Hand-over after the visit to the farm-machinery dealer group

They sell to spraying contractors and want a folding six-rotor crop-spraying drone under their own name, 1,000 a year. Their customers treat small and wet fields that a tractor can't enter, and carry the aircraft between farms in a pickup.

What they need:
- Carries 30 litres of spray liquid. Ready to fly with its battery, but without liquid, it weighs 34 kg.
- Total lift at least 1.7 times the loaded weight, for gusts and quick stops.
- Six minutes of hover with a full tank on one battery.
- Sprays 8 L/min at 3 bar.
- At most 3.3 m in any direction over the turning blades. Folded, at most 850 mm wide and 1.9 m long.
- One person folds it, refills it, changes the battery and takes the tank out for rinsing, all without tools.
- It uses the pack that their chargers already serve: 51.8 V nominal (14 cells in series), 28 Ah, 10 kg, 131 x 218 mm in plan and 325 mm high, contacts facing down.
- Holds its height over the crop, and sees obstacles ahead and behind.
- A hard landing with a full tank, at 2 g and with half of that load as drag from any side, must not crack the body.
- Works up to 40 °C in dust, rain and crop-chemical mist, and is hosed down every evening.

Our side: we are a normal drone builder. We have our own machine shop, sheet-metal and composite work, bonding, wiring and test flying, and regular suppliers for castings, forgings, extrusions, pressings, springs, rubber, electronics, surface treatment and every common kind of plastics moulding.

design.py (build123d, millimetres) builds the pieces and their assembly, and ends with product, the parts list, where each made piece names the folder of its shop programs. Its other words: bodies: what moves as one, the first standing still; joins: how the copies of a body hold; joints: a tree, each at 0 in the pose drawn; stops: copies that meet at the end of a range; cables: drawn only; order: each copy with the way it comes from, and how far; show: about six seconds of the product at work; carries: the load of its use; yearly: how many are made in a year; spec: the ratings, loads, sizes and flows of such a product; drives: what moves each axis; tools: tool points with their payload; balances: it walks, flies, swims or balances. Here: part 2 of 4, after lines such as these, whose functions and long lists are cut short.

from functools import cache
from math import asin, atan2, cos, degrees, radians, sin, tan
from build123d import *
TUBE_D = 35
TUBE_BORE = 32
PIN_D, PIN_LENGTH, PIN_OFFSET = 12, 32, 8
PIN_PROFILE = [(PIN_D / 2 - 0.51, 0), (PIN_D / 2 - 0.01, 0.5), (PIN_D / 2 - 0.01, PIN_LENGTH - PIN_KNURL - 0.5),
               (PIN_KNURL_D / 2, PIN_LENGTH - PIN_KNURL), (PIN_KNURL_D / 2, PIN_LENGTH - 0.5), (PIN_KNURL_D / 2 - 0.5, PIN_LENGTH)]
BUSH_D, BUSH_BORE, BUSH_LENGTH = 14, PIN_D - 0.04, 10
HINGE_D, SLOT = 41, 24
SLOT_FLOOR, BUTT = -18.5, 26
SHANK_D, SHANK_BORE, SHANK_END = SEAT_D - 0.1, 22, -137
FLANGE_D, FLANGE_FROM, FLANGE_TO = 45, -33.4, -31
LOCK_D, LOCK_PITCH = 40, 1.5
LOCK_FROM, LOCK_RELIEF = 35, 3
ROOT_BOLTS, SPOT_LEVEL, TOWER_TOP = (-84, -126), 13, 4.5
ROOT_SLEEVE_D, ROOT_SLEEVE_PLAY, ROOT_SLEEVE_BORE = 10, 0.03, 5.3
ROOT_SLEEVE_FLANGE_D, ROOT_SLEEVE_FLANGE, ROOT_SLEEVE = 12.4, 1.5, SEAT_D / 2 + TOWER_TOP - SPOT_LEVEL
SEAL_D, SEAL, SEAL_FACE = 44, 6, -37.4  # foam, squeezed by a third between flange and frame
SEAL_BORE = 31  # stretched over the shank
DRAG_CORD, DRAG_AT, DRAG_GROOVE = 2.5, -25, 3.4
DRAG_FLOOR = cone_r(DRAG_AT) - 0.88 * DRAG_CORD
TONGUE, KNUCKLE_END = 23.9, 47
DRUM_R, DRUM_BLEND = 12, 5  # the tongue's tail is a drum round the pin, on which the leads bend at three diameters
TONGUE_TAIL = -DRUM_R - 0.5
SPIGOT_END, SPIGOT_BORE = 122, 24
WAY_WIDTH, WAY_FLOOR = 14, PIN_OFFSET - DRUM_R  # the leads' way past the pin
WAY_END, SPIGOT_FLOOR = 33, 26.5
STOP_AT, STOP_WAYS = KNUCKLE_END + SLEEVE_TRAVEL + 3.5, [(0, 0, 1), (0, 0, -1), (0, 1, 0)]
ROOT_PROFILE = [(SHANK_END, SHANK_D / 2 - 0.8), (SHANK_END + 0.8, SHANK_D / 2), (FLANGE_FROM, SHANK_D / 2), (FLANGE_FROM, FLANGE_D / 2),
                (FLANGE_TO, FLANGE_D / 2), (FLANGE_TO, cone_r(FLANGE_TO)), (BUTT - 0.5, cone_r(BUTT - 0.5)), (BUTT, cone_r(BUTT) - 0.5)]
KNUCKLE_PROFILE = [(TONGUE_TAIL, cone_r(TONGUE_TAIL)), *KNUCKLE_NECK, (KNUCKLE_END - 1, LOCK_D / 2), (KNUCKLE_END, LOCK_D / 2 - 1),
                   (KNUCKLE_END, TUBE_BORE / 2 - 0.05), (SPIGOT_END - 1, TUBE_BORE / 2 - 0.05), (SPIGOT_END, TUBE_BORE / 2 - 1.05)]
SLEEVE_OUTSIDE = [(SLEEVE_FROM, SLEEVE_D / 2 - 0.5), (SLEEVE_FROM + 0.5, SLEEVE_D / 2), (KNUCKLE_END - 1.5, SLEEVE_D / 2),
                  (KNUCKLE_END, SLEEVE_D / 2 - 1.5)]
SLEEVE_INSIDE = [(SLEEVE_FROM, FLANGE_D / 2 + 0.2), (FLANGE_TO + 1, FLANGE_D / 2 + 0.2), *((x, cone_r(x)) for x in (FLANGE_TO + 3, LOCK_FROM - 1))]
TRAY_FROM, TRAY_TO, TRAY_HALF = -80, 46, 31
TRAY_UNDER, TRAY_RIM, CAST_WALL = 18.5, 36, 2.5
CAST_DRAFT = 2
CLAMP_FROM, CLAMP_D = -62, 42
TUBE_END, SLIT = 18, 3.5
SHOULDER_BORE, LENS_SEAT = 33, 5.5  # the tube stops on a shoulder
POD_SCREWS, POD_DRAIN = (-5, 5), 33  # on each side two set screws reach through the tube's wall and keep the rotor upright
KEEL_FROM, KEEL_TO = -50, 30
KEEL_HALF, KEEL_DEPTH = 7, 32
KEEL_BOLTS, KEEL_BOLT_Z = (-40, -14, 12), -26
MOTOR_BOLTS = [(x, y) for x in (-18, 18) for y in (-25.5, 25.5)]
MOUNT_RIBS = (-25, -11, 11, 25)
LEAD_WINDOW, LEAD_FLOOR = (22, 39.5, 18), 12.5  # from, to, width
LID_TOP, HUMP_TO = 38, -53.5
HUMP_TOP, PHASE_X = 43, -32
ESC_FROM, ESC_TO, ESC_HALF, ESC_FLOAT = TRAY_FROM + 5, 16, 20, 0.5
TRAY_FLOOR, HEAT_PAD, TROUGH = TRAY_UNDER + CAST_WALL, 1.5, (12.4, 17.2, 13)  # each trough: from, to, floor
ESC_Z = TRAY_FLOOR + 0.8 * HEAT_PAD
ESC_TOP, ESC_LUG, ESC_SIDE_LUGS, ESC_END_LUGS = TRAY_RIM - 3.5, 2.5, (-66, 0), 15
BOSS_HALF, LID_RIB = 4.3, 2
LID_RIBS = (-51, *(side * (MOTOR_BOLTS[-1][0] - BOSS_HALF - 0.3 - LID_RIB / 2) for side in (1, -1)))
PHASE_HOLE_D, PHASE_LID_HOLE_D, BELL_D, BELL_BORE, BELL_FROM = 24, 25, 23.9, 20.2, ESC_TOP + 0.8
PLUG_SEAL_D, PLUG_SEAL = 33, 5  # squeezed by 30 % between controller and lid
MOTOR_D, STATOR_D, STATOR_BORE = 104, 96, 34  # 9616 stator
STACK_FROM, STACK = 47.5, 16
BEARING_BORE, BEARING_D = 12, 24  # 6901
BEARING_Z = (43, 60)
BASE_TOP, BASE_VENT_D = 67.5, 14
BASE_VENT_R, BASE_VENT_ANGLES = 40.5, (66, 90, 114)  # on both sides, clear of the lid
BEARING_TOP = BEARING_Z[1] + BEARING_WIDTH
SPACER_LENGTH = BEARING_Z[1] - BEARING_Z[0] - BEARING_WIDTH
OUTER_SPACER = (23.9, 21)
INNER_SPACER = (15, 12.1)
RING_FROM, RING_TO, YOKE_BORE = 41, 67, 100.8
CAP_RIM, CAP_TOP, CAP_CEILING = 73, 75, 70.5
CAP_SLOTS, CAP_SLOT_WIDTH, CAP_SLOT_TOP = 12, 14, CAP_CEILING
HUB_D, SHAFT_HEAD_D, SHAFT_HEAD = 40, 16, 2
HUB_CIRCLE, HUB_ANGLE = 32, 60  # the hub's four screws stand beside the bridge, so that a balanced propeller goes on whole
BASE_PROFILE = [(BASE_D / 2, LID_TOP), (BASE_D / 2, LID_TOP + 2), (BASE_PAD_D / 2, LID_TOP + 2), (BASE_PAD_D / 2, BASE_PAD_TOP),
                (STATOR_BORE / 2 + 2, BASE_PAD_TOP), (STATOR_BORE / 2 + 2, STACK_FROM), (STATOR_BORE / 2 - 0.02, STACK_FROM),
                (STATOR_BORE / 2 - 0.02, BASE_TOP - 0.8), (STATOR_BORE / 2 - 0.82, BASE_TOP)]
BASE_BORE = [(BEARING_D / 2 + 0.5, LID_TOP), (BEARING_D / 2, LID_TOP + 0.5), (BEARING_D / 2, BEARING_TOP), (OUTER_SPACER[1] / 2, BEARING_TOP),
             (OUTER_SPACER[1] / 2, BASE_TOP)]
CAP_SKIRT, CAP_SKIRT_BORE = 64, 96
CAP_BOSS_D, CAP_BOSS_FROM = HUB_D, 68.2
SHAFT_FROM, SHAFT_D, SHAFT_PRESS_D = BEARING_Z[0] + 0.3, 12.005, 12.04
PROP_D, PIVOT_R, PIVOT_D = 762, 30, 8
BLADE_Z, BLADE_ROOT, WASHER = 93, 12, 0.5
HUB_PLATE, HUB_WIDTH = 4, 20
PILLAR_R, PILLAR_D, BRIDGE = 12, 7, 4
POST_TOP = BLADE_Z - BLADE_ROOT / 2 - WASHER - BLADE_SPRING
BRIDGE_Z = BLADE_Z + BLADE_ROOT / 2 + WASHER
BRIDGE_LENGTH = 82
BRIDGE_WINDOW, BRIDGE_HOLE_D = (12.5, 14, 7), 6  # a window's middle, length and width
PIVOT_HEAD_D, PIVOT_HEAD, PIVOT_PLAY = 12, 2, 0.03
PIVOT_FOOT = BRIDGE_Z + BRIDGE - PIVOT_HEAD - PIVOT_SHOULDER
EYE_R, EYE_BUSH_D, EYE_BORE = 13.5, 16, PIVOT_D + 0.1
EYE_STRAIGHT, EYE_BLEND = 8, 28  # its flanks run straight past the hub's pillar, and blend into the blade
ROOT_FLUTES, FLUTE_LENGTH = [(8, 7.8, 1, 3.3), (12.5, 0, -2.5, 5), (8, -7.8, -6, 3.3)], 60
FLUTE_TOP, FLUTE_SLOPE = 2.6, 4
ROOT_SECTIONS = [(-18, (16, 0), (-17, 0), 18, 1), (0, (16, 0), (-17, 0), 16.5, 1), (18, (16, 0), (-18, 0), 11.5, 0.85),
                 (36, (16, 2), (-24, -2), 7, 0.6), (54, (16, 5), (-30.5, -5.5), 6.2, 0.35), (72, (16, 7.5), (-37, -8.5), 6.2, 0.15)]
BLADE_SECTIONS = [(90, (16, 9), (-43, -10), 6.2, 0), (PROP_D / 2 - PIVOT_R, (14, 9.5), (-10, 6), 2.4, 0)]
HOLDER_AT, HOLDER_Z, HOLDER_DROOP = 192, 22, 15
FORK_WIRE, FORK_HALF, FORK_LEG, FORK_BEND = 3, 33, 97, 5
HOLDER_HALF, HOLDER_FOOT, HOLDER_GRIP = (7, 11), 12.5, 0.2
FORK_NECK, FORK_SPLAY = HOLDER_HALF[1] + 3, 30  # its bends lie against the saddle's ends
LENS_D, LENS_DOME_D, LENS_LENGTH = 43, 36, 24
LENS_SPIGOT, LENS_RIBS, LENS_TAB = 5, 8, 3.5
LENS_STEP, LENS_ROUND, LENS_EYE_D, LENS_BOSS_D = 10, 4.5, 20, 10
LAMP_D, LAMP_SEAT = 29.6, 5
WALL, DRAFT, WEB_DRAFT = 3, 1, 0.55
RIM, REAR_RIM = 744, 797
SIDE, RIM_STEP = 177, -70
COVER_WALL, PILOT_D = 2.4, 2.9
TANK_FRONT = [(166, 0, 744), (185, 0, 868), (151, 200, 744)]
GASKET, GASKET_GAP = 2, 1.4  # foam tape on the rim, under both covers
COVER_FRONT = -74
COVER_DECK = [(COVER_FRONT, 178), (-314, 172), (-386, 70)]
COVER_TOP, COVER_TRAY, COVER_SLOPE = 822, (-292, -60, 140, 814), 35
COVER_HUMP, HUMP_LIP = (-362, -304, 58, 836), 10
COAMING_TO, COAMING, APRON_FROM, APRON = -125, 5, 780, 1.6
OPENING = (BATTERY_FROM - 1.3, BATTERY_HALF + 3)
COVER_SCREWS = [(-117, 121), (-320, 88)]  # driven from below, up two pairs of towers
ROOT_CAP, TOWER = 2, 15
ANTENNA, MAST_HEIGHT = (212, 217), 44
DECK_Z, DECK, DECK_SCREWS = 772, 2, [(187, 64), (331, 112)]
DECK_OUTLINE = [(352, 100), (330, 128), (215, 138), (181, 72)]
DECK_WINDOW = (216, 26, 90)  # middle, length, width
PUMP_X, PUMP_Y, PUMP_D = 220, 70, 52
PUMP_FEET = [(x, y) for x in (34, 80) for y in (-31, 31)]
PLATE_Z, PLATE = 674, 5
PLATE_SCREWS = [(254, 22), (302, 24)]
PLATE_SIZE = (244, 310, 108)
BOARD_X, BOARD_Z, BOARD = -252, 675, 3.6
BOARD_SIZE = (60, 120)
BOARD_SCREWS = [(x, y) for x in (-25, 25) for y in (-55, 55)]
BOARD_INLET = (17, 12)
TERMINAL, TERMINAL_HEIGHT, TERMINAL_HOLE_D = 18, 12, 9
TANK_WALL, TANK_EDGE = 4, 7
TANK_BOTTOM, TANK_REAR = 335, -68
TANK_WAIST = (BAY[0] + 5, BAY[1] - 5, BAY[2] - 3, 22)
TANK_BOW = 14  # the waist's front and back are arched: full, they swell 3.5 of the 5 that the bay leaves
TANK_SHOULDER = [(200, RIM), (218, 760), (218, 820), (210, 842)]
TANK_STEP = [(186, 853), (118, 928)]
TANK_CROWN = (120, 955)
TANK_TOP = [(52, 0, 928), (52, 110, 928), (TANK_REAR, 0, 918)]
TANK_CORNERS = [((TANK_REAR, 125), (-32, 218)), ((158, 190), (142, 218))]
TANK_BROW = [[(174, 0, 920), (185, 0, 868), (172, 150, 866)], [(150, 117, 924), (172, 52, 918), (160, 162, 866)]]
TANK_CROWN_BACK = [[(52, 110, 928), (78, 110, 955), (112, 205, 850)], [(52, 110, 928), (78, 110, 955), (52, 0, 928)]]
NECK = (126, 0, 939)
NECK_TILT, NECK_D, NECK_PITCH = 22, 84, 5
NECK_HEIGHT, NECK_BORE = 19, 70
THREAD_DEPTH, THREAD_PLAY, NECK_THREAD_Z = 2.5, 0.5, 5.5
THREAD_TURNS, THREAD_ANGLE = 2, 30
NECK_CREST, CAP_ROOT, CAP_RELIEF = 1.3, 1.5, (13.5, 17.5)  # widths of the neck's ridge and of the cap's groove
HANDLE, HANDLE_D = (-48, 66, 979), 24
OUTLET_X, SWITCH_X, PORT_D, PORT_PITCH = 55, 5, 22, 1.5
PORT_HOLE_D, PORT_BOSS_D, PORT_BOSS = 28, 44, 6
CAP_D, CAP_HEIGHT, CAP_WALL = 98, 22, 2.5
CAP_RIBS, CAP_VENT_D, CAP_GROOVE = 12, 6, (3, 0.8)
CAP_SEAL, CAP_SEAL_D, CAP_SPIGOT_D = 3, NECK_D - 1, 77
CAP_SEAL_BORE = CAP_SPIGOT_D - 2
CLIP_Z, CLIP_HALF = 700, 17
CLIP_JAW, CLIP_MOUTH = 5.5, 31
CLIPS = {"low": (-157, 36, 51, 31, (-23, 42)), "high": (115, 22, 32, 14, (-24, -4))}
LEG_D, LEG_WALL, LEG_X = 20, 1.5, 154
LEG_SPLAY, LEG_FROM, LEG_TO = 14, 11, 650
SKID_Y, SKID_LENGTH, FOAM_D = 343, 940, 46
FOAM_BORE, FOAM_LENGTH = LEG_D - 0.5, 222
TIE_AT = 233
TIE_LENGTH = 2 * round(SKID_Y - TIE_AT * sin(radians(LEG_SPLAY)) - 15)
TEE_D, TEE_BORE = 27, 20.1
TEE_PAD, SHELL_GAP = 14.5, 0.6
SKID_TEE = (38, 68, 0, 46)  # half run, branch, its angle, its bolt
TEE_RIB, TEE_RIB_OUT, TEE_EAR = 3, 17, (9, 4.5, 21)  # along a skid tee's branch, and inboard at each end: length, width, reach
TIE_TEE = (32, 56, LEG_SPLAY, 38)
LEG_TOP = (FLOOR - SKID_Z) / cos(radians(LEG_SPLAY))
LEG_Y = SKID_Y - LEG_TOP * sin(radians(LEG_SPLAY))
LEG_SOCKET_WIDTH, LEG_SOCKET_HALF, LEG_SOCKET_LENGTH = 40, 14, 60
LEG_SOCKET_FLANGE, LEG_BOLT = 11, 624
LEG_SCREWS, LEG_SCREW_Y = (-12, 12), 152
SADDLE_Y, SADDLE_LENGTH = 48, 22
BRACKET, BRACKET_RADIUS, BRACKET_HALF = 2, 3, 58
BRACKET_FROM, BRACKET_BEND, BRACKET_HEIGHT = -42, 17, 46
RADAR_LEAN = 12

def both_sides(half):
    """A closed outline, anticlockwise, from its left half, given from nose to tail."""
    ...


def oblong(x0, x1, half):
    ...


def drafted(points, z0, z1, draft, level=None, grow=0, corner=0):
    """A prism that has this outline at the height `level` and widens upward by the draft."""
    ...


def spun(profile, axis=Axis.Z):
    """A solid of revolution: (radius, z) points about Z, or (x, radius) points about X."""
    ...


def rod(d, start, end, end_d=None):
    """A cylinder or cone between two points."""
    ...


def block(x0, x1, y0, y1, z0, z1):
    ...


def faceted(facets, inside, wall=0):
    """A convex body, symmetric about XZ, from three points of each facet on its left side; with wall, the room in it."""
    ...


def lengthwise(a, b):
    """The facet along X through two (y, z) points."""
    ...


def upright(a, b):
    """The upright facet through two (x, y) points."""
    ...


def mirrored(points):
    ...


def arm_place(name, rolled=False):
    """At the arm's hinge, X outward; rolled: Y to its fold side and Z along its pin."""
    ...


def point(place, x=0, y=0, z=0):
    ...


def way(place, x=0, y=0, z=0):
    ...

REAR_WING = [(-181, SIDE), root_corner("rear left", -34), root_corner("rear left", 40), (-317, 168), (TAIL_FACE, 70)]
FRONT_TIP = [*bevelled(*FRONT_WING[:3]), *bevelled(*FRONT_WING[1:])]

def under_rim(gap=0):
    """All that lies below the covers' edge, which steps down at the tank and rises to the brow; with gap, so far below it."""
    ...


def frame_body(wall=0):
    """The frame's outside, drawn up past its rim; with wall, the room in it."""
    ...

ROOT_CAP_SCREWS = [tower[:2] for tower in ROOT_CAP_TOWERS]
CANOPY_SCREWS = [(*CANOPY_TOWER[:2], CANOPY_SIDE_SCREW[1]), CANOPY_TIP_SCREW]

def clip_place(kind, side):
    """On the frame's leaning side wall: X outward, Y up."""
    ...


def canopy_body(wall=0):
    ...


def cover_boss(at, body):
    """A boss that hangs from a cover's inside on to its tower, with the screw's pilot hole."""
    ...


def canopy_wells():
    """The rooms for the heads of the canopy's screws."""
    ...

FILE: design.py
def make_canopy():
    with BuildPart() as canopy:
        add(canopy_body())
        add([under_rim(), canopy_body(COVER_WALL)], mode=Mode.SUBTRACT)
        add([rod(10, (x, y, z), (x, y, z + 30), 11) & canopy_body(COVER_WALL / 2) for x, y, z in mirrored(CANOPY_SCREWS)])
        add([*canopy_wells(), *(rod(3.8, (x, y, z), (x, y, z + 3)) for x, y, z in mirrored(CANOPY_SCREWS))], mode=Mode.SUBTRACT)
    return canopy.part


def make_gasket(x0, x1):
    """Foam tape on the frame's rim between two stations, drawn as it is before its cover squeezes it."""
    with BuildPart() as gasket:
        add(block(x0, x1, -400, 400, RIM, 900) & under_rim(GASKET_GAP - GASKET))
        add([under_rim(GASKET_GAP), frame_body(WALL)], mode=Mode.SUBTRACT)
        add(frame_body(), mode=Mode.INTERSECT)
    return gasket.part


@cache
def cover_body(wall=0):
    """The raised part of the rear cover; with wall, the room under it."""
    slant, base = wall / cos(radians(COVER_SLOPE)), REAR_RIM - (2 if wall else 0)
    with BuildPart() as body:
        add(drafted(both_sides(COVER_DECK), base, COVER_TOP - wall, -COVER_SLOPE, REAR_RIM, -slant))
        add(drafted(oblong(COVER_TRAY[0], COVER_TRAY[1] - 38, COVER_TRAY[2]), COVER_TRAY[3] - wall, COVER_TOP + 1, COVER_SLOPE, COVER_TOP, slant),
            mode=Mode.SUBTRACT)
        add(drafted(oblong(*COVER_HUMP[:3]), COVER_TOP - 6, COVER_HUMP[3] - wall, -8, COVER_HUMP[3], -wall))
    return body.part


def cover_opening():
    return drafted(oblong(OPENING[0], 0, OPENING[1]), APRON_FROM, COVER_TOP + 5, 0.6)


def hump_lip():
    x, half, top = COVER_HUMP[1], COVER_HUMP[2] - 1, COVER_HUMP[3]
    section = [(x - 1, top), (x + HUMP_LIP, top), (x + HUMP_LIP + 0.3, top - COVER_WALL), (x - 1, top - COVER_WALL - 0.4)]
    return Solid.extrude(Face(Wire.make_polygon([(u, -half, z) for u, z in section])), (0, 2 * half, 0))


def make_rear_cover():
    flange = both_sides([(COVER_FRONT - 2.5, SIDE + 8), (REAR_WING[0][0] - 5, SIDE + 8), *REAR_WING[1:]])
    tray = COVER_TRAY[3]
    with BuildPart() as cover:
        add(drafted(flange, REAR_RIM, REAR_RIM + COVER_WALL, -DRAFT, grow=2.5))
        add([cover_body(), hump_lip()])
        add(cover_body(COVER_WALL), mode=Mode.SUBTRACT)
        add(drafted(oblong(OPENING[0], COAMING_TO, OPENING[1]), tray - 1, tray + COAMING, -2, tray, COVER_WALL))
        add(drafted(oblong(OPENING[0] - APRON, OPENING[0] + 2, OPENING[1] - 4), APRON_FROM, tray - 1, 0.6))
        add(cover_opening(), mode=Mode.SUBTRACT)
        add([cover_boss((x, y, REAR_RIM), cover_body) for x, y in mirrored(COVER_SCREWS)])
    return cover.part


def make_root_cap():
    """Shuts a front arm's root box and carries an antenna; turned over, it serves on the right."""
    with BuildPart() as cap:
        with BuildSketch() as outline:
            Polygon((249.5, 193.5), *FRONT_TIP, (149.5, 199.5), align=None)
            fillet(outline.vertices(), 2)
            with Locations(*ROOT_CAP_SCREWS):
                Circle(1.9, mode=Mode.SUBTRACT)
            with Locations(ANTENNA):
                Circle(5.1, mode=Mode.SUBTRACT)
        extrude(amount=ROOT_CAP)
    return cap.part


MAST_STUD, MAST_BORE, MAST_TAP = 9, 5, 8
MAST_PROFILE = [(4.3, -MAST_STUD), (5, -MAST_STUD + 0.7), (5, -2), (4.2, -2), (4.2, 0), (9, 0), (9, 2), (6, 5), (6, MAST_HEIGHT - 12),
                (13, MAST_HEIGHT - 5), (13, MAST_HEIGHT - 1), (12, MAST_HEIGHT)]


def make_antenna_mast():
    with BuildPart() as mast:
        add(spun([(MAST_BORE / 2, -MAST_STUD), *MAST_PROFILE, (3, MAST_HEIGHT), (3, MAST_HEIGHT - MAST_TAP),
                  (MAST_BORE / 2, MAST_HEIGHT - MAST_TAP)]))
    return mast.part


def make_deck():
    with BuildPart() as deck:
        with BuildSketch() as outline:
            Polygon(*both_sides(DECK_OUTLINE), align=None)
            fillet(outline.vertices(), 8)
            with Locations((DECK_WINDOW[0], 0)):
                RectangleRounded(*DECK_WINDOW[1:], 8, mode=Mode.SUBTRACT)
            with Locations(*mirrored(DECK_SCREWS)):
                Circle(1.9, mode=Mode.SUBTRACT)
        extrude(amount=DECK)
    return deck.part


PUMP_TAPS = [(PUMP_X + x, side * PUMP_Y + y) for side in (1, -1) for x, y in PUMP_FEET]


def make_pump_plate():
    x0, x1, half = PLATE_SIZE
    with BuildPart() as plate:
        with BuildSketch() as outline:
            Polygon(*both_sides([(x1 - 26, 15), (x1, 15), (x1, half), (x0, half)]), align=None)
            fillet(outline.vertices(), 4)
            with Locations(*mirrored([(PUMP_X + 57, PUMP_Y)])):
                RectangleRounded(44, 44, 8, mode=Mode.SUBTRACT)
            with Locations(*mirrored(PLATE_SCREWS)):
                Circle(1.9, mode=Mode.SUBTRACT)
            with Locations(*PUMP_TAPS):
                Circle(2, mode=Mode.SUBTRACT)
        extrude(amount=PLATE)
    return plate.part


def make_distribution_board():
    with BuildPart() as board:
        with BuildSketch():
            RectangleRounded(*BOARD_SIZE, 3)
            with Locations(*BOARD_SCREWS):
                Circle(1.6, mode=Mode.SUBTRACT)
            with Locations(*mirrored([BOARD_INLET])):
                Circle(TERMINAL_HOLE_D / 2, mode=Mode.SUBTRACT)
        extrude(amount=BOARD)
    return board.part


def clip_centre(kind):
    """Where the folded arm's tube lies, seen from the clip's foot."""
    name = "front left" if kind == "low" else "rear left"
    pin = point(arm_place(name, True), 0, PIN_OFFSET)
    return point(clip_place(kind, 1).inverse(), CLIPS[kind][0], pin.Y + PIN_OFFSET, pin.Z)


def clip_wells(kind):
    """Each screw's hole, and the square well that its head and the key go down."""
    return [Pos(0, z, 0) * Rot(0, 90, 0) * (rod(4.5, (0, 0, -1), (0, 0, 5)) + drafted(oblong(-4.2, 4.2, 4.2), 4, 190, 0.6)) for z in CLIPS[kind][4]]


def stowage_clip(kind):
    depth, top, root = CLIPS[kind][1:4]
    centre, bore = clip_centre(kind), TUBE_D / 2
    start = Vector(depth - 10, root - (3 if kind == "low" else 0))
    along = (Vector(centre.X, centre.Y) - start).normalized()
    across, end = along.cross(Vector(0, 0, 9)), Vector(centre.X, centre.Y) - along * (bore - 2)
    foot = [(0, -33), (depth - 6, -33), (depth, -20), (depth, top), (0, top)]
    stalk = [(p.X, p.Y) for p in (start + across, end + across, end - across, start - across)]
    pocket = [(p.X, p.Y) for p in (start + along * 12 + across * 0.6, end - along * 9 + across * 0.6, end - along * 9 - across * 0.6,
                                   start + along * 12 - across * 0.6)]
    with BuildPart() as clip:
        add(drafted(foot, 0, CLIP_HALF, -0.6))
        add(drafted(stalk, 0, 11, -1))
        with Locations((centre.X, centre.Y)):
            add(rod(TUBE_D + 2 * CLIP_JAW, (0, 0, 0), (0, 0, 11), TUBE_D + 2 * CLIP_JAW - 0.4))
            add(rod(TUBE_D, (0, 0, 0), (0, 0, 12), TUBE_D + 0.4), mode=Mode.SUBTRACT)
            lip = (bore**2 - (CLIP_MOUTH / 2) ** 2) ** 0.5
            add(drafted([(lip - 1, -CLIP_MOUTH / 2 + 0.5), (lip + 20, -CLIP_MOUTH / 2 - 10), (lip + 20, CLIP_MOUTH / 2 + 10),
                         (lip - 1, CLIP_MOUTH / 2 - 0.5)], 0, 12, 1), mode=Mode.SUBTRACT)
        add([drafted(foot, 2, CLIP_HALF + 1, 1, grow=-4.3), drafted(pocket, 2, 12, 1)], mode=Mode.SUBTRACT)
        mirror(about=Plane.XY)
        add(clip_wells(kind), mode=Mode.SUBTRACT)
    return clip.part


def make_low_clip():
    return stowage_clip("low")


def make_high_clip():
    return stowage_clip("high")


# ================================================================ tank
NECK_PLACE = Pos(NECK) * Rot(0, NECK_TILT, 0)


@cache
def tank_shoulders():
    """The faceted upper body, smaller all round by the radius of its edges."""
    slope = [tuple(point(NECK_PLACE, *p)) for p in ((0, 0), (50, 0), (0, 50))]
    around = [lengthwise((0, RIM), TANK_SHOULDER[0]), *(lengthwise(a, b) for a, b in zip(TANK_SHOULDER, TANK_SHOULDER[1:])),
              upright((TANK_REAR, 0), (TANK_REAR, 50)), *(upright(*corner) for corner in TANK_CORNERS), TANK_FRONT, *TANK_BROW, slope]
    with BuildPart() as body:
        add(faceted([*around, lengthwise(TANK_SHOULDER[3], TANK_STEP[0])], (50, 0, 800),
                    TANK_EDGE) & block(-200, 300, -300, 300, 700, 870) & faceted([lengthwise((0, TANK_STEP[0][1] + 8), (50, TANK_STEP[0][1] + 8))],
                                                                                 (50, 0, 800), TANK_EDGE))
        add(faceted([*around, lengthwise(*TANK_STEP), TANK_TOP], (50, 0, 800), TANK_EDGE))
        add(faceted([*around, lengthwise(TANK_SHOULDER[3], TANK_CROWN), lengthwise(TANK_CROWN, (0, TANK_CROWN[1])), *TANK_CROWN_BACK], (140, 0, 850),
                    TANK_EDGE))
    return body.part


def thread_ridge(root, crest, width, z, turns):
    """A trapezoidal thread about Z, that wide at its crest, from its start at that height on the X axis."""
    sunk = root - 0.5
    foot = width / 2 + (crest - sunk) * tan(radians(THREAD_ANGLE / 2))
    flank = Wire.make_polygon([(sunk, 0, z - foot), (crest, 0, z - width / 2), (crest, 0, z + width / 2), (sunk, 0, z + foot)])
    return Solid.sweep(Face(flank), Edge.make_helix(NECK_PITCH, turns * NECK_PITCH, root, (0, 0, z)), is_frenet=True)


@cache
def tank_body(wall=0):
    """The tank as it leaves the mould, its neck still shut; with wall, the room in it."""
    x0, x1, half, corner = TANK_WAIST
    with BuildPart() as shoulders:
        add(tank_shoulders())
        offset(amount=TANK_EDGE - wall, kind=Kind.ARC)
    with BuildPart() as waist:
        arch = (half**2 + TANK_BOW**2) / (2 * TANK_BOW)
        with BuildSketch(Plane.XY.offset(TANK_BOTTOM + wall)) as section:
            Polygon(*oblong(x0 - 1, x1 + 1, half - wall), align=None)
            for centre in (x1 - arch, x0 + arch):
                with Locations((centre, 0)):
                    Circle(arch - wall, mode=Mode.INTERSECT)
            fillet([v for v in section.vertices() if abs(v.Y) > 1], corner - wall)
        extrude(amount=RIM + 20 - TANK_BOTTOM - wall)
        fillet(waist.edges().group_by(Axis.Z)[0], 20 - wall)
    with BuildPart() as handle:
        r, span, middle = HANDLE_D / 2 - wall, HANDLE[1] - HANDLE[0], (HANDLE[0] + HANDLE[1]) / 2
        with BuildSketch(Plane.XZ):
            with Locations((middle, HANDLE[2] - 40)):
                RectangleRounded(span + 2 * r, 80 + 2 * r, r)
                RectangleRounded(span - 2 * r, 80 - 2 * r, 4 + wall, mode=Mode.SUBTRACT)
        extrude(amount=r, both=True)
        fillet(handle.edges().filter_by(Plane.XZ), 8 - wall)
    r, top, edge = NECK_D / 2 - wall, NECK_HEIGHT - wall, 0.8 + wall / 5
    neck = NECK_PLACE * spun([(0, -12), (r, -12), (r, top - edge), (r - edge, top), (0, top)])
    with BuildPart() as body:
        add([shoulders.part, waist.part])
        fillet([e for e in body.edges() if abs(e.center().Z - RIM - wall) < 0.01 and x0 - 1 < e.center().X < x1 + 1 and abs(e.center().Y) < half + 1],
               2.5 + wall)
        for fitting, blend in ((handle.part, 2.5), (neck, 1)):
            before = body.part
            add(fitting)
            fillet(new_edges(before, fitting, combined=body.part), blend + wall)
        if not wall:
            add(NECK_PLACE * thread_ridge(NECK_D / 2, NECK_D / 2 + THREAD_DEPTH, NECK_CREST, NECK_THREAD_Z, THREAD_TURNS))
    return body.part


def tank_openings():
    """Cut after moulding: start, way, size."""
    return [(point(NECK_PLACE, z=NECK_HEIGHT), way(NECK_PLACE, z=-1), NECK_BORE),
            *((Vector(x, 0, TANK_BOTTOM), Vector(0, 0, 1), PORT_HOLE_D) for x in (OUTLET_X, SWITCH_X))]


def make_tank():
    with BuildPart() as tank:
        add(tank_body())
        add(tank_body(TANK_WALL), mode=Mode.SUBTRACT)
        add([rod(d, at - along, at + along * (TANK_WALL + 3)) for at, along, d in tank_openings()], mode=Mode.SUBTRACT)
    return tank.part


CAP_INSIDE = CAP_HEIGHT - CAP_WALL
CAP_BORE, CAP_LIFT = NECK_D / 2 + THREAD_PLAY, NECK_HEIGHT + 0.7 * CAP_SEAL - CAP_INSIDE
# The seal lifts the cap until the lower flanks bear.
CAP_THREAD_R, CAP_THREAD_Z = CAP_BORE + THREAD_DEPTH, NECK_THREAD_Z - CAP_LIFT + 0.2


def cap_room():
    """The seal is stretched over a low spigot."""
    spigot = [(CAP_SPIGOT_D / 2 - inward, CAP_INSIDE - down) for inward, down in ((0, 0), (0, 1.4), (1.4, 1.4), (2, 0))]
    mouth = [(CAP_THREAD_R + 0.1, 0), (CAP_BORE + 0.2, 1.5)]
    return spun([(0, 0), *mouth, (CAP_BORE, CAP_INSIDE), *spigot, (18, CAP_INSIDE), (17, CAP_INSIDE + 2), (0, CAP_INSIDE + 2)])


def cap_moulding():
    skirt, (width, depth) = CAP_THREAD_R + 2, CAP_GROOVE
    with BuildPart() as cap:
        add(spun([(0, 0), (skirt + 0.2, 0), (skirt - 0.1, CAP_HEIGHT - 1), (skirt - 1.1, CAP_HEIGHT), (20, CAP_HEIGHT), (19, CAP_HEIGHT + 2),
                  (0, CAP_HEIGHT + 2)]))
        with PolarLocations(0, CAP_RIBS):
            add(drafted(oblong(skirt - 1.5, CAP_D / 2, 1.5), 0, CAP_HEIGHT - 2, -1))
        with PolarLocations(0, 2, 90):
            add(block(21, skirt + 1, -width / 2, width / 2, CAP_HEIGHT - depth, CAP_HEIGHT + 1), mode=Mode.SUBTRACT)
        add([cap_room(), rod(CAP_VENT_D, (0, 0, 0), (0, 0, 30))], mode=Mode.SUBTRACT)
    return cap.part


def make_tank_cap():
    with BuildPart() as cap:
        add(cap_moulding())
        for turn in range(-2, THREAD_TURNS):
            add(thread_ridge(CAP_BORE, CAP_THREAD_R, CAP_ROOT, CAP_THREAD_Z + turn * NECK_PITCH, 1), mode=Mode.SUBTRACT)
        add(thread_ridge(CAP_BORE, CAP_THREAD_R, CAP_ROOT, CAP_THREAD_Z + THREAD_TURNS * NECK_PITCH, 0.25), mode=Mode.SUBTRACT)
        add(rod(2 * CAP_THREAD_R + 0.2, (0, 0, CAP_RELIEF[0]), (0, 0, CAP_RELIEF[1])), mode=Mode.SUBTRACT)
    return cap.part


def make_cap_seal():
    with BuildPart() as seal:
        with BuildSketch():
            Circle(CAP_SEAL_D / 2)
            Circle(CAP_SEAL_BORE / 2, mode=Mode.SUBTRACT)
        extrude(amount=CAP_SEAL)
    return seal.part


# ================================================================ folding arm
def make_arm_root():
    with BuildPart() as root:
        add(spun([(SHANK_END, SHANK_BORE / 2 + 0.8), *ROOT_PROFILE, (BUTT, 0), (SLOT_FLOOR + 2, 0), (SLOT_FLOOR + 2, SHANK_BORE / 2),
                  (SHANK_END + 0.8, SHANK_BORE / 2)], Axis.X))
        add(Pos(DRAG_AT - DRAG_GROOVE / 2, 0, 0) * Rot(0, 90, 0) * tube(FLANGE_D, 2 * DRAG_FLOOR, DRAG_GROOVE), mode=Mode.SUBTRACT)
        add(block(SLOT_FLOOR, BUTT + 1, -30, 30, -SLOT / 2, SLOT / 2), mode=Mode.SUBTRACT)
        with BuildSketch() as swing:  # the cheeks are round on the fold side and butt square on the other
            with Locations((0, PIN_OFFSET)):
                Rectangle(40, 20, align=Align.MIN)
                Circle(BUTT, mode=Mode.SUBTRACT)
                with Locations((0, 13)):
                    Rectangle(40, 20, align=Align.MIN, mode=Mode.SUBTRACT)
        extrude(amount=30, both=True, mode=Mode.SUBTRACT)
        add(rod(PIN_D, (0, PIN_OFFSET, -30), (0, PIN_OFFSET, 30)), mode=Mode.SUBTRACT)
        for u in ROOT_BOLTS:  # drilled both ways, so that one root serves left, right, nose and tail
            add([rod(5.5, (u, 0, -20), (u, 0, 20)), rod(5.5, (u, -20, 0), (u, 20, 0))], mode=Mode.SUBTRACT)
            add([rod(ROOT_SLEEVE_D, (u, y * SPOT_LEVEL, z * SPOT_LEVEL), (u, y * 20, z * 20)) for y, z in ((0, 1), (0, -1), (1, 0), (-1, 0))],
                mode=Mode.SUBTRACT)
    return root.part


ROOT_SLEEVE_R = (ROOT_SLEEVE_D - ROOT_SLEEVE_PLAY) / 2
ROOT_SLEEVE_PROFILE = [(ROOT_SLEEVE_R - 0.3, ROOT_SLEEVE), (ROOT_SLEEVE_R, ROOT_SLEEVE - 0.3), (ROOT_SLEEVE_R, 0), (ROOT_SLEEVE_FLANGE_D / 2, 0),
                       (ROOT_SLEEVE_FLANGE_D / 2, -ROOT_SLEEVE_FLANGE)]


def make_root_sleeve():
    with BuildPart() as sleeve:
        add(spun([(0, ROOT_SLEEVE), *ROOT_SLEEVE_PROFILE, (0, -ROOT_SLEEVE_FLANGE)]))
        Hole(ROOT_SLEEVE_BORE / 2)
    return sleeve.part


def drum_path():
    """Round the tongue's tail, from the fold side to the leads' side."""
    def at(x, y):
        return Vector(x, PIN_OFFSET + y)

    r, b, k = DRUM_R, DRUM_BLEND, DRUM_BLEND * cos(radians(45))
    return [Edge.make_line(at(b, r + b + 2), at(b, r + b)), Edge.make_three_point_arc(at(b, r + b), at(k, r + b - k), at(0, r)),
            Edge.make_three_point_arc(at(0, r), at(-r, 0), at(0, -r)), Edge.make_three_point_arc(at(0, -r), at(k, k - r - b), at(b, -r - b)),
            Edge.make_line(at(b, -r - b), at(b, -32))]

def make_knuckle():
    with BuildPart() as knuckle:
        add(spun([(TONGUE_TAIL, 0), *KNUCKLE_PROFILE, (SPIGOT_END, SPIGOT_BORE / 2), (SPIGOT_FLOOR, SPIGOT_BORE / 2), (SPIGOT_FLOOR, 0)], Axis.X))
        add([block(TONGUE_TAIL - 1, BUTT, -30, 30, z, z + 20) for z in (TONGUE / 2, -TONGUE / 2 - 20)], mode=Mode.SUBTRACT)
        with BuildSketch():
            with BuildLine():
                add(path := drum_path())
                Polyline(path[-1] @ 1, (-20, -30), (-20, 30), path[0] @ 0)
            make_face()
        extrude(amount=TONGUE, both=True, mode=Mode.SUBTRACT)
        with BuildSketch(Plane.XZ.offset(-WAY_FLOOR)):
            with Locations(((WAY_END - 30) / 2, 0)):
                SlotOverall(WAY_END + 30, WAY_WIDTH)
        extrude(amount=30, mode=Mode.SUBTRACT)
        add(rod(BUSH_D, (0, PIN_OFFSET, -20), (0, PIN_OFFSET, 20)), mode=Mode.SUBTRACT)
        # Tapped on three sides, so that one lies underneath on every arm.
        add([rod(4, (STOP_AT, 0, 0), Vector(STOP_AT, 0, 0) + Vector(out) * 20) for out in STOP_WAYS], mode=Mode.SUBTRACT)
    return knuckle.part


def make_lock_sleeve():
    with BuildPart() as sleeve:
        add(spun([*SLEEVE_OUTSIDE, (KNUCKLE_END, LOCK_D / 2), (LOCK_FROM - 0.5, LOCK_D / 2), *SLEEVE_INSIDE[::-1]], Axis.X))
    return sleeve.part


def tube(d, bore, length):
    with BuildPart() as piece:
        with BuildSketch():
            Circle(d / 2)
            Circle(bore / 2, mode=Mode.SUBTRACT)
        extrude(amount=length)
    return piece.part


def make_hinge_pin():
    with BuildPart() as pin:
        add(spun([(0, 0), *PIN_PROFILE, (0, PIN_LENGTH)]))
    return pin.part


def make_root_seal():
    return tube(SEAL_D, SEAL_BORE, SEAL)


def make_arm_tube(reach):
    """Along Z from the knuckle's shoulder, X downward. Its holes are drilled in one jig, which sets the rotor square to the hinge."""
    with BuildPart() as piece:
        add(tube(TUBE_D, TUBE_BORE, reach + TUBE_END - KNUCKLE_END))
        add([rod(4.1, (0, -20, reach + x - KNUCKLE_END), (0, 20, reach + x - KNUCKLE_END)) for x in POD_SCREWS], mode=Mode.SUBTRACT)
        add(rod(4.1, (0, 0, STOP_AT - KNUCKLE_END), (20, 0, STOP_AT - KNUCKLE_END)), mode=Mode.SUBTRACT)
    return piece.part


def make_holder_saddle():
    """Bonded on top of the tube; its jaws are tight on the fork's wire, and keep it where it is turned."""
    (x, y), top = HOLDER_HALF, HOLDER_Z + 3
    with BuildPart() as saddle:
        add(drafted(oblong(-x, x, y + 3), HOLDER_FOOT, TUBE_D / 2 + 2, -2))
        add(drafted(oblong(-4.5, 4.5, y), TUBE_D / 2, top, -2))
        add(rod(TUBE_D, (-20, 0, 0), (20, 0, 0)), mode=Mode.SUBTRACT)
        add([rod(FORK_WIRE - HOLDER_GRIP, (0, -20, HOLDER_Z), (0, 20, HOLDER_Z)), drafted(oblong(-1.1, 1.1, 20), HOLDER_Z + 0.5, top + 1, 8)],
            mode=Mode.SUBTRACT)
    return saddle.part


def make_holder_fork():
    with BuildPart() as fork:
        with BuildLine() as wire:
            FilletPolyline(*both_sides([(-FORK_LEG, -FORK_HALF), (-FORK_SPLAY, -FORK_HALF), (0, -FORK_NECK)]), radius=FORK_BEND)
        with BuildSketch(Plane((-FORK_LEG, -FORK_HALF, 0), z_dir=(1, 0, 0))):
            Circle(FORK_WIRE / 2)
        sweep(path=wire.line)
    return fork.part


# ================================================================ drive pod
def tray(wall, z0, z1, draft):
    return drafted(oblong(TRAY_FROM, TRAY_TO, TRAY_HALF), z0, z1, draft, TRAY_RIM, -wall, 6)


def esc_lugs():
    side, half = ESC_HALF + ESC_FLOAT, ESC_LUG / 2
    left = [*((x - half, x + half, side, TRAY_HALF) for x in ESC_SIDE_LUGS),
            (TRAY_FROM, ESC_FROM - ESC_FLOAT, ESC_END_LUGS - half, ESC_END_LUGS + half),
            (ESC_TO + ESC_FLOAT, ESC_TO + ESC_FLOAT + ESC_LUG, TROUGH[0] - 2, TRAY_HALF)]
    return [drafted([(x, y * turn) for x, y in ((x1, y1), (x0, y1), (x0, y0), (x1, y0))][::turn], TROUGH[2] - 1, ESC_Z + 3, -CAST_DRAFT, ESC_Z)
            for x0, x1, y0, y1 in left for turn in (1, -1)]


def mount_room():
    """The controller's tray. A narrow trough each side cores the corner between its floor and the clamp ring."""
    inner, outer, bottom = TROUGH
    with BuildPart() as room:
        with Locations(*mirrored([(0, (inner + outer) / 2)])):
            add(drafted(oblong(CLAMP_FROM + 3.5, TRAY_TO - 4, (outer - inner) / 2), bottom, TRAY_FLOOR, 3, TRAY_FLOOR))
        add(rod(CLAMP_D - 1, (CLAMP_FROM, 0, 0), (TRAY_TO, 0, 0)), mode=Mode.SUBTRACT)
        add(tray(CAST_WALL, TRAY_FLOOR, TRAY_RIM + 1, 3))
        bosses = [(x, y * (1 + 6 / abs(y))) for x, y in MOTOR_BOLTS]  # each runs out into the wall
        add([Pos(at) * drafted(oblong(-BOSS_HALF, BOSS_HALF, 10.3), TRAY_UNDER, TRAY_RIM + 2, -2, TRAY_RIM, corner=3.8) for at in bosses],
            mode=Mode.SUBTRACT)
        add(esc_lugs(), mode=Mode.SUBTRACT)
    return room.part


def lead_window():
    return drafted(oblong(*LEAD_WINDOW[:2], LEAD_WINDOW[2] / 2), LEAD_FLOOR, TRAY_UNDER + 4, 3, corner=3)


@cache
def mount_casting():
    with BuildPart() as mount:
        with BuildSketch(Plane.YZ.offset(CLAMP_FROM)):
            Circle(CLAMP_D / 2)
            lean = radians(CAST_DRAFT)
            foot, shoulder = (CLAMP_D / 2 * cos(lean), -CLAMP_D / 2 * sin(lean)), (CLAMP_D / 2 / cos(lean) + TRAY_RIM * tan(lean), TRAY_RIM)
            Polygon(foot, shoulder, (-shoulder[0], shoulder[1]), (-foot[0], foot[1]), align=None)
        extrude(amount=TRAY_TO - CLAMP_FROM)
        split(bisect_by=Plane((CLAMP_FROM, 0, TRAY_UNDER), z_dir=(cos(lean), 0, sin(lean))))
        add(tray(0, TRAY_UNDER, TRAY_RIM, CAST_DRAFT))
        for side in (1, -1):  # ribs each side of the motor's screws
            gusset = [(side * 15, -1), (side * (CLAMP_D / 2 + 3), -1), (side * (CLAMP_D / 2 + 6), TRAY_UNDER + 1), (side * 15, TRAY_UNDER + 1)]
            for x in MOUNT_RIBS:
                add(Solid.extrude(Face(Wire.make_polygon([(x - 3, y, z) for y, z in gusset])),
                                  (6, 0, 0)) & drafted(oblong(x - 1.1, x + 1.1, 40), -2, TRAY_RIM, 1.5))
        add(drafted(oblong(KEEL_FROM, KEEL_TO, KEEL_HALF), -KEEL_DEPTH, -15, CAST_DRAFT, KEEL_BOLT_Z))
        # The slit, which the bore opens.
        add(drafted(oblong(CLAMP_FROM - 5, TRAY_TO + 5, SLIT / 2), -KEEL_DEPTH - 1, 0.3 - SHOULDER_BORE / 2, -CAST_DRAFT, -TUBE_D / 2),
            mode=Mode.SUBTRACT)
        add([mount_room(), lead_window(), *(rod(4.5, (x, y, TRAY_RIM), (x, y, TRAY_UNDER), 5.3) for x, y in MOTOR_BOLTS)], mode=Mode.SUBTRACT)
    return mount.part


def make_motor_mount():
    with BuildPart() as mount:
        add(mount_casting())
        steps = [(CLAMP_FROM - 1, TUBE_D), (TUBE_END, TUBE_D), (TUBE_END, SHOULDER_BORE), (TRAY_TO - LENS_SEAT, SHOULDER_BORE),
                 (TRAY_TO - LENS_SEAT, TUBE_D), (TRAY_TO + 1, TUBE_D)]
        add(spun([(CLAMP_FROM - 1, 0), *((x, d / 2) for x, d in steps), (TRAY_TO + 1, 0)], Axis.X), mode=Mode.SUBTRACT)
        add([rod(d, (x, -30, 0), (x, 30, 0)) for x, d in (*((x, 4) for x in POD_SCREWS), (POD_DRAIN, 3))], mode=Mode.SUBTRACT)
        add([rod(4.5, (x, -10, KEEL_BOLT_Z), (x, 10, KEEL_BOLT_Z)) for x in KEEL_BOLTS], mode=Mode.SUBTRACT)
    return mount.part


def lid_hump(wall=0):
    return drafted(oblong(TRAY_FROM + 0.6, HUMP_TO, TRAY_HALF - 0.6), TRAY_RIM - bool(wall), HUMP_TOP - wall, -5, TRAY_RIM, -wall, 6)


def make_mount_lid():
    with BuildPart() as lid:
        add([tray(0, TRAY_RIM, LID_TOP, -3), lid_hump()])
        add(lid_hump(2), mode=Mode.SUBTRACT)
        # This ring centres the motor and seats its wave spring.
        add(spun([(9.4, LID_TOP), (BEARING_D / 2 - 0.1, LID_TOP), (BEARING_D / 2 - 0.25, BEARING_Z[0] - 1), (9.8, BEARING_Z[0] - 1)]))
        add([rod(d, (x, y, TRAY_RIM), (x, y, LID_TOP), d + 0.3) for x, y, d in (*((*p, 4.5) for p in MOTOR_BOLTS), (PHASE_X, 0, PHASE_LID_HOLE_D))],
            mode=Mode.SUBTRACT)
        # The ribs fit between the tray's walls and bosses, and so locate the lid.
        add([drafted(oblong(x - LID_RIB / 2, x + LID_RIB / 2, TRAY_HALF - CAST_WALL - 0.3), ESC_TOP, TRAY_RIM, 3, TRAY_RIM) for x in LID_RIBS])
    return lid.part


def make_plug_seal():
    return tube(PLUG_SEAL_D, PHASE_HOLE_D, PLUG_SEAL)


BASE_VENTS = mirrored([(BASE_VENT_R * cos(radians(a)), BASE_VENT_R * sin(radians(a))) for a in BASE_VENT_ANGLES])


def make_motor_base():
    with BuildPart() as base:
        add(spun(BASE_PROFILE + BASE_BORE[::-1]))
        holes = [*((*p, 4) for p in MOTOR_BOLTS), *((*p, BASE_VENT_D) for p in BASE_VENTS), (PHASE_X, 0, PHASE_HOLE_D)]
        add([rod(d, (x, y, LID_TOP), (x, y, STACK_FROM)) for x, y, d in holes], mode=Mode.SUBTRACT)
    return base.part


def make_outer_spacer():
    return tube(*OUTER_SPACER, SPACER_LENGTH)


def make_inner_spacer():
    return tube(*INNER_SPACER, SPACER_LENGTH)


SHAFT_TAP = 11
SHAFT_PROFILE = [(SHAFT_D / 2 - 0.5, SHAFT_FROM), (SHAFT_D / 2, SHAFT_FROM + 0.5), (SHAFT_D / 2, BEARING_TOP + 0.5),
                 (SHAFT_PRESS_D / 2, BEARING_TOP + 1), (SHAFT_PRESS_D / 2, CAP_TOP), (SHAFT_HEAD_D / 2 - 0.03, CAP_TOP),
                 (SHAFT_HEAD_D / 2 - 0.03, CAP_TOP + SHAFT_HEAD - 0.4), (SHAFT_HEAD_D / 2 - 0.43, CAP_TOP + SHAFT_HEAD)]


def make_motor_shaft():
    with BuildPart() as shaft:
        tapped, drilled = SHAFT_FROM + SHAFT_TAP, SHAFT_FROM + SHAFT_TAP + 3
        add(spun([(2.5, SHAFT_FROM), *SHAFT_PROFILE, (0, CAP_TOP + SHAFT_HEAD), (0, drilled + 1.26), (2.1, drilled), (2.1, tapped), (2.5, tapped)]))
    return shaft.part


HUB_SCREWS = [(HUB_CIRCLE / 2 * cos(radians(a)), HUB_CIRCLE / 2 * sin(radians(a)))
              for a in (HUB_ANGLE, 180 - HUB_ANGLE, 180 + HUB_ANGLE, -HUB_ANGLE)]
CAP_OUTSIDE = [(YOKE_BORE / 2 - 0.52, CAP_SKIRT), (YOKE_BORE / 2 - 0.02, CAP_SKIRT + 0.5), (YOKE_BORE / 2 - 0.02, RING_TO), (MOTOR_D / 2, RING_TO),
               (MOTOR_D / 2, CAP_RIM - 1.5), (MOTOR_D / 2 - 1.5, CAP_RIM), (HUB_D / 2 + 2, CAP_TOP)]
CAP_UNDERSIDE = [(INNER_SPACER[0] / 2, BEARING_TOP), (INNER_SPACER[0] / 2, CAP_BOSS_FROM), (CAP_BOSS_D / 2, CAP_BOSS_FROM),
                 (CAP_BOSS_D / 2, CAP_CEILING), (CAP_SKIRT_BORE / 2, CAP_CEILING), (CAP_SKIRT_BORE / 2, CAP_SKIRT)]


def make_rotor_cap():
    with BuildPart() as cap:
        add(spun([*CAP_OUTSIDE, (BEARING_BORE / 2 + 0.5, CAP_TOP), (BEARING_BORE / 2, CAP_TOP - 0.5), (BEARING_BORE / 2, BEARING_TOP),
                  *CAP_UNDERSIDE]))
        with PolarLocations(0, CAP_SLOTS):  # the rim's slots throw the cooling air out
            add(block(CAP_SKIRT_BORE / 2 - 3, MOTOR_D, -CAP_SLOT_WIDTH / 2, CAP_SLOT_WIDTH / 2, CAP_SKIRT - 1, CAP_SLOT_TOP), mode=Mode.SUBTRACT)
        add([rod(4, (x, y, BEARING_TOP), (x, y, CAP_TOP)) for x, y in HUB_SCREWS], mode=Mode.SUBTRACT)
    return cap.part


def hub_outline():
    with BuildSketch() as outline:
        SlotCenterToCenter(2 * PIVOT_R, HUB_WIDTH)
        Circle(HUB_D / 2)
        fillet([v for v in outline.vertices() if abs(v.X) < HUB_D / 2 and abs(abs(v.Y) - HUB_WIDTH / 2) < 0.01], 6)
    return outline.sketch


def hub_post():
    """One post in plan: a seat for the blade, running in to the pillar that stops it."""
    with BuildSketch() as post:
        with Locations((PIVOT_R, 0)):
            Circle(HUB_WIDTH / 2 - 1)
        with Locations((PILLAR_R, 0)):
            Circle(PILLAR_D / 2)
        with Locations((PILLAR_R, 0)):
            Rectangle(PIVOT_R - PILLAR_R, PILLAR_D, align=(Align.MIN, Align.CENTER))
        fillet([v for v in post.vertices() if PILLAR_R + 1 < v.X < PIVOT_R and abs(abs(v.Y) - PILLAR_D / 2) < 0.01], 5.5)
    return post.sketch


def make_blade_hub():
    with BuildPart() as hub:
        extrude(Pos(0, 0, CAP_TOP) * hub_outline(), HUB_PLATE)
        for turn in (0, 180):
            extrude(Rot(0, 0, turn) * Pos(0, 0, CAP_TOP) * hub_post(), POST_TOP - CAP_TOP)
        add([rod(PILLAR_D, (x, 0, CAP_TOP), (x, 0, BRIDGE_Z)) for x in (PILLAR_R, -PILLAR_R)])
        add([rod(d, (x, y, CAP_TOP), (x, y, BRIDGE_Z)) for x, y, d in ((0, 0, SHAFT_HEAD_D), *((*p, 4.5) for p in HUB_SCREWS))], mode=Mode.SUBTRACT)
        with Locations((PIVOT_R, 0, POST_TOP), (-PIVOT_R, 0, POST_TOP)):
            CounterBoreHole(3, PIVOT_D / 2, POST_TOP - PIVOT_FOOT)
    return hub.part


def make_blade_bridge():
    with BuildPart() as bridge:
        with BuildSketch():
            SlotOverall(BRIDGE_LENGTH, HUB_WIDTH)
            with Locations((-BRIDGE_WINDOW[0], 0), (BRIDGE_WINDOW[0], 0)):
                RectangleRounded(*BRIDGE_WINDOW[1:], 2.5, mode=Mode.SUBTRACT)
            Circle(BRIDGE_HOLE_D / 2, mode=Mode.SUBTRACT)
        extrude(amount=BRIDGE)
        with Locations((PIVOT_R, 0, BRIDGE), (-PIVOT_R, 0, BRIDGE)):
            CounterBoreHole(PIVOT_D / 2, PIVOT_HEAD_D / 2 + 0.5, PIVOT_HEAD)
    return bridge.part


def blade_section(station, lead, trail, thickness, fullness, hand):
    """An aerofoil on a sloping chord: a round nose, a full back, a face that bulges no more than the back, and a blunt trailing edge."""
    def at(share, rise):
        return station, hand * (lead[0] + share * (trail[0] - lead[0])), lead[1] + share * (trail[1] - lead[1]) + rise

    camber, crest, edge = 0.1 * (1 - fullness), 0.35 + 0.65 * fullness, 0.5
    over, under = (0.65 + camber) * thickness, (camber - 0.65) * thickness
    back = Edge.make_bezier(at(0, 0), at(0, over), at(crest, over), at(1, edge))
    face = Edge.make_bezier(at(1, -edge), at(crest, under), at(0, under), at(0, 0))
    return Face(Wire([back, Edge.make_line(at(1, edge), at(1, -edge)), face]))


def eye_trim():
    """All that lies outside the root's teardrop and its two flats."""
    reach, wide = ROOT_SECTIONS[3][0], EYE_R + EYE_BLEND
    with BuildPart() as teardrop:
        with BuildSketch():
            Circle(EYE_R)
            Polygon(*both_sides([(reach + 2, wide), (EYE_STRAIGHT, wide), (EYE_STRAIGHT, EYE_R), (0, EYE_R)]), align=None)
            with Locations(*mirrored([(EYE_STRAIGHT, wide)])):
                Circle(EYE_BLEND, mode=Mode.SUBTRACT)
        extrude(amount=BLADE_ROOT / 2, both=True, taper=DRAFT)
    return block(-2 * EYE_R, reach, -wide, wide, -BLADE_ROOT, BLADE_ROOT) - teardrop.part


def root_flute(width):
    with BuildPart() as flute:
        with BuildSketch(Plane.XY.offset(-BLADE_ROOT / 2 - 0.5)):
            with Locations((FLUTE_LENGTH / 2, 0)):
                SlotCenterToCenter(FLUTE_LENGTH, width)
        extrude(amount=BLADE_ROOT, taper=1.5)
        split(bisect_by=Plane((0, 0, FLUTE_TOP)).rotated((0, FLUTE_SLOPE, 0)), keep=Keep.BOTTOM)
        fillet(flute.faces().sort_by(Axis.Z)[-1].edges(), width / 2 - 0.45)
    return flute.part


def blade(hand):
    with BuildPart() as piece:
        loft([blade_section(*section, hand) for section in (*ROOT_SECTIONS, BLADE_SECTIONS[0])])
        add(eye_trim(), mode=Mode.SUBTRACT)
        loft([blade_section(*section, hand) for section in BLADE_SECTIONS], ruled=True)
        add([Pos(x, hand * y) * Rot(0, 0, hand * heading) * root_flute(width) for x, y, heading, width in ROOT_FLUTES], mode=Mode.SUBTRACT)
        Hole(EYE_BUSH_D / 2)
    return piece.part


def make_blade_bush():
    with BuildPart() as bush:
        Cylinder(EYE_BUSH_D / 2, BLADE_ROOT)
        Hole(EYE_BORE / 2)
    return bush.part


def make_anticlockwise_blade():
    return blade(1)


def make_clockwise_blade():
    return blade(-1)


LENS_ROOM = [(0, -LENS_SPIGOT), (15.6, -LENS_SPIGOT), (15.2, LAMP_SEAT), (14.2, LAMP_SEAT), (13.9, LENS_LENGTH - 5.5), (12, LENS_LENGTH - 3.6),
             (0, LENS_LENGTH - 3.6)]


def make_lens():
    dome, eye, boss = LENS_DOME_D / 2, LENS_EYE_D / 2, LENS_BOSS_D / 2
    with BuildPart() as lens:
        add(spun([(0, -LENS_SPIGOT), (TUBE_D / 2 - 0.25, -LENS_SPIGOT), (TUBE_D / 2 - 0.05, 0), (LENS_D / 2, 0), (LENS_D / 2 - 0.2, 2.5),
                  (dome, 3), (dome - 0.2, LENS_STEP), (dome - 1, LENS_STEP + 0.3), (dome - 1.5, LENS_LENGTH), (0, LENS_LENGTH)]))
        fillet(lens.edges().group_by(Axis.Z)[-1], LENS_ROUND)
        add(spun([(0, LENS_LENGTH - 0.3), (boss - 0.5, LENS_LENGTH - 0.3), (boss, LENS_LENGTH - 1.5), (eye - 0.5, LENS_LENGTH - 1.5),
                  (eye, LENS_LENGTH), (0, LENS_LENGTH)]), mode=Mode.SUBTRACT)
        with BuildPart(mode=Mode.PRIVATE) as fin:
            add(drafted(oblong(14.4, LENS_D / 2 - 0.4, 1.1), 1, LENS_LENGTH - 5, -1))
            add(spun([(0, 0), (LENS_D / 2, 0), (LENS_D / 2 - 0.8, 13), (14.8, LENS_LENGTH - 5.5), (0, LENS_LENGTH - 5.5)]), mode=Mode.INTERSECT)
        with PolarLocations(0, LENS_RIBS, 180 / LENS_RIBS):
            add(fin.part)
        add(drafted(oblong(LENS_D / 2 - 3, KEEL_DEPTH - 2, 7), 0, LENS_TAB, -2))  # the tab shuts the end of the clamp's slit
        add(spun(LENS_ROOM), mode=Mode.SUBTRACT)
    return lens.part


def make_lamp_board():
    with BuildPart() as board:
        Cylinder(LAMP_D / 2, 1.6, align=(Align.CENTER, Align.CENTER, Align.MIN))
    return board.part


# ================================================================ landing gear
def drilled_tube(length, holes):
    """Leg tube along Z with cross holes: where, and along which axis."""
    with BuildPart() as piece:
        add(tube(LEG_D, LEG_D - 2 * LEG_WALL, length))
        add([rod(4.2, Vector(0, 0, z) - Vector(along) * LEG_D, Vector(0, 0, z) + Vector(along) * LEG_D) for z, along in holes], mode=Mode.SUBTRACT)
    return piece.part


TIE_Y = SKID_Y - TIE_AT * sin(radians(LEG_SPLAY))
LEG_HOLES = [(SKID_TEE[3] - LEG_FROM, (0, 1, 0)), (TIE_AT - LEG_FROM, (1, 0, 0)), (LEG_BOLT - LEG_FROM, (1, 0, 0))]
SKID_HOLES = [(SKID_LENGTH / 2 + x, (0, 1, 0)) for x in (-LEG_X, LEG_X)]
TIE_HOLES = [(TIE_LENGTH / 2 + side * y, along) for side in (-1, 1) for y, along in ((TIE_Y - TIE_TEE[3], (1, 0, 0)), (SADDLE_Y, (0, 1, 0)))]


def make_leg():
    return drilled_tube(LEG_TO - LEG_FROM, LEG_HOLES)


def make_skid():
    return drilled_tube(SKID_LENGTH, SKID_HOLES)


def make_tie():
    return drilled_tube(TIE_LENGTH, TIE_HOLES)


def make_skid_sleeve():
    return tube(FOAM_D, FOAM_BORE, FOAM_LENGTH)


def tee_branch(sizes):
    return Vector(cos(radians(sizes[2])), 0, sin(radians(sizes[2])))


def tee_bores(sizes, past=0):
    """The cores of a tee, each with the way that it is drawn: two for the run along Z, one for the branch."""
    half, length = sizes[:2]
    flare = 2 * tan(radians(0.5))
    bores = [(rod(TEE_BORE, (0, 0, 0), (0, 0, end * (half + past)), TEE_BORE + flare * (half + past)), Vector(0, 0, end)) for end in (1, -1)]
    along = tee_branch(sizes)
    return bores + [(rod(TEE_BORE, along * 6, along * (length + past), TEE_BORE + flare * (length + past - 6)), along)] * bool(length)


def tee_body(sizes):
    half, length, _, bolt = sizes
    bolts = [Vector(0, 0, 0)] + [tee_branch(sizes) * bolt] * bool(length)
    with BuildPart() as body:
        add(spun([(0, -half), (TEE_D / 2 - 1, -half), (TEE_D / 2, 1 - half), (TEE_D / 2, half - 1), (TEE_D / 2 - 1, half), (0, half)]))
        if length:
            add(rod(TEE_D - 1, (0, 0, 0), tee_branch(sizes) * length))
        add([rod(11, at + Vector(0, side * 8, 0), at + Vector(0, side * TEE_PAD, 0), 10) for at in bolts for side in (1, -1)])
        add([rod(4.1, at + Vector(0, side * 9, 0), at + Vector(0, side * TEE_PAD, 0), 4.3) for at in bolts for side in (1, -1)], mode=Mode.SUBTRACT)
    return body.part


def tee(sizes):
    with BuildPart() as piece:
        add(tee_body(sizes))
        add([bore for bore, _ in tee_bores(sizes)], mode=Mode.SUBTRACT)
    return piece.part


SADDLE = (SADDLE_LENGTH / 2, 0, 0, 0)


def make_skid_tee():
    (half, branch), (length, width, reach) = SKID_TEE[:2], TEE_EAR
    with BuildPart() as piece:
        add(tee_body(SKID_TEE))
        with BuildSketch(Plane.XZ):
            Polygon(*oblong(TEE_D / 2 - 2, branch - 2, TEE_RIB_OUT), align=None)
        extrude(amount=TEE_RIB / 2, both=True, taper=2)
        with BuildSketch(Plane.XZ.offset(-TEE_D / 2 + 2)):
            with Locations(*mirrored([(0, half - 1.5 - length / 2)])):
                RectangleRounded(width, length, 1.5)
        extrude(amount=reach - TEE_D / 2 + 2, dir=(0, 1, 0), taper=1.5)
        add([bore for bore, _ in tee_bores(SKID_TEE)], mode=Mode.SUBTRACT)
    return piece.part


def tie_shell_room():
    half, length = TIE_TEE[:2]
    return rod(LEG_D, (0, 0, -half - 1), (0, 0, half + 1)) + rod(LEG_D, (0, 0, 0), tee_branch(TIE_TEE) * (length + 1))


def tie_shell(side):
    """One of the two shells that the bolts draw on to leg and tie."""
    with BuildPart() as shell:
        add(tee_body(TIE_TEE))
        split(bisect_by=Plane((0, side * SHELL_GAP / 2, 0), z_dir=(0, side, 0)))
        for at, out in ((Vector(0, 0, TIE_TEE[0]), Vector(0, 0, 1)), (Vector(0, 0, -TIE_TEE[0]), Vector(0, 0, -1)),
                        (tee_branch(TIE_TEE) * TIE_TEE[1], tee_branch(TIE_TEE))):
            split(bisect_by=Plane(at, z_dir=out + Vector(0, side * tan(radians(1.5)), 0)), keep=Keep.BOTTOM)
        add(tie_shell_room(), mode=Mode.SUBTRACT)
    return shell.part


def make_left_tie_shell():
    return tie_shell(1)


def make_right_tie_shell():
    return tie_shell(-1)


def make_radar_saddle():
    return tee(SADDLE)


LEG_WAY = Vector(0, sin(radians(LEG_SPLAY)), -cos(radians(LEG_SPLAY)))  # down the left leg


def leg_socket_section():
    """The profile in Y and Z, from where the leg's axis meets the frame's floor."""
    across, toe = Vector(0, -LEG_WAY.Z, LEG_WAY.Y) * LEG_SOCKET_HALF, LEG_SCREW_Y - LEG_Y - 9
    low = [LEG_WAY * LEG_SOCKET_LENGTH - across, LEG_WAY * LEG_SOCKET_LENGTH + across]
    knee = LEG_WAY * 18 - across
    return [(toe, 0), (toe, -LEG_SOCKET_FLANGE), (knee.Y - 10, -LEG_SOCKET_FLANGE), (knee.Y, knee.Z), *((p.Y, p.Z) for p in low),
            (-LEG_SOCKET_HALF / LEG_WAY.Z, 0)]


def make_leg_socket():
    with BuildPart() as socket:
        with BuildSketch(Plane.YZ):
            Polygon(*leg_socket_section(), align=None)
        extrude(amount=LEG_SOCKET_WIDTH / 2, both=True)
        add(rod(LEG_D + 0.1, LEG_WAY * -10, LEG_WAY * (LEG_SOCKET_LENGTH + 1)), mode=Mode.SUBTRACT)
        bolt = LEG_WAY * (LEG_TOP - LEG_BOLT)
        add(rod(4.2, bolt - Vector(20, 0, 0), bolt + Vector(20, 0, 0)), mode=Mode.SUBTRACT)
        add([rod(6, (x, LEG_SCREW_Y - LEG_Y, 1), (x, LEG_SCREW_Y - LEG_Y, -LEG_SOCKET_FLANGE - 1)) for x in LEG_SCREWS], mode=Mode.SUBTRACT)
    return socket.part


# The bracket's upright leg, from the tie's axis: its origin lies on the outer face where the bend ends, X up that face and Z out of it.
BRACKET_UNDER = -TEE_PAD - BRACKET
RADAR_FACE = Pos(BRACKET_BEND, 0, -TEE_PAD + BRACKET_RADIUS) * Rot(0, RADAR_LEAN,
                                                                   0) * Location(Plane((BRACKET_RADIUS + BRACKET, 0, 0), x_dir=(0, 0, 1),
                                                                                       z_dir=(1, 0, 0)))
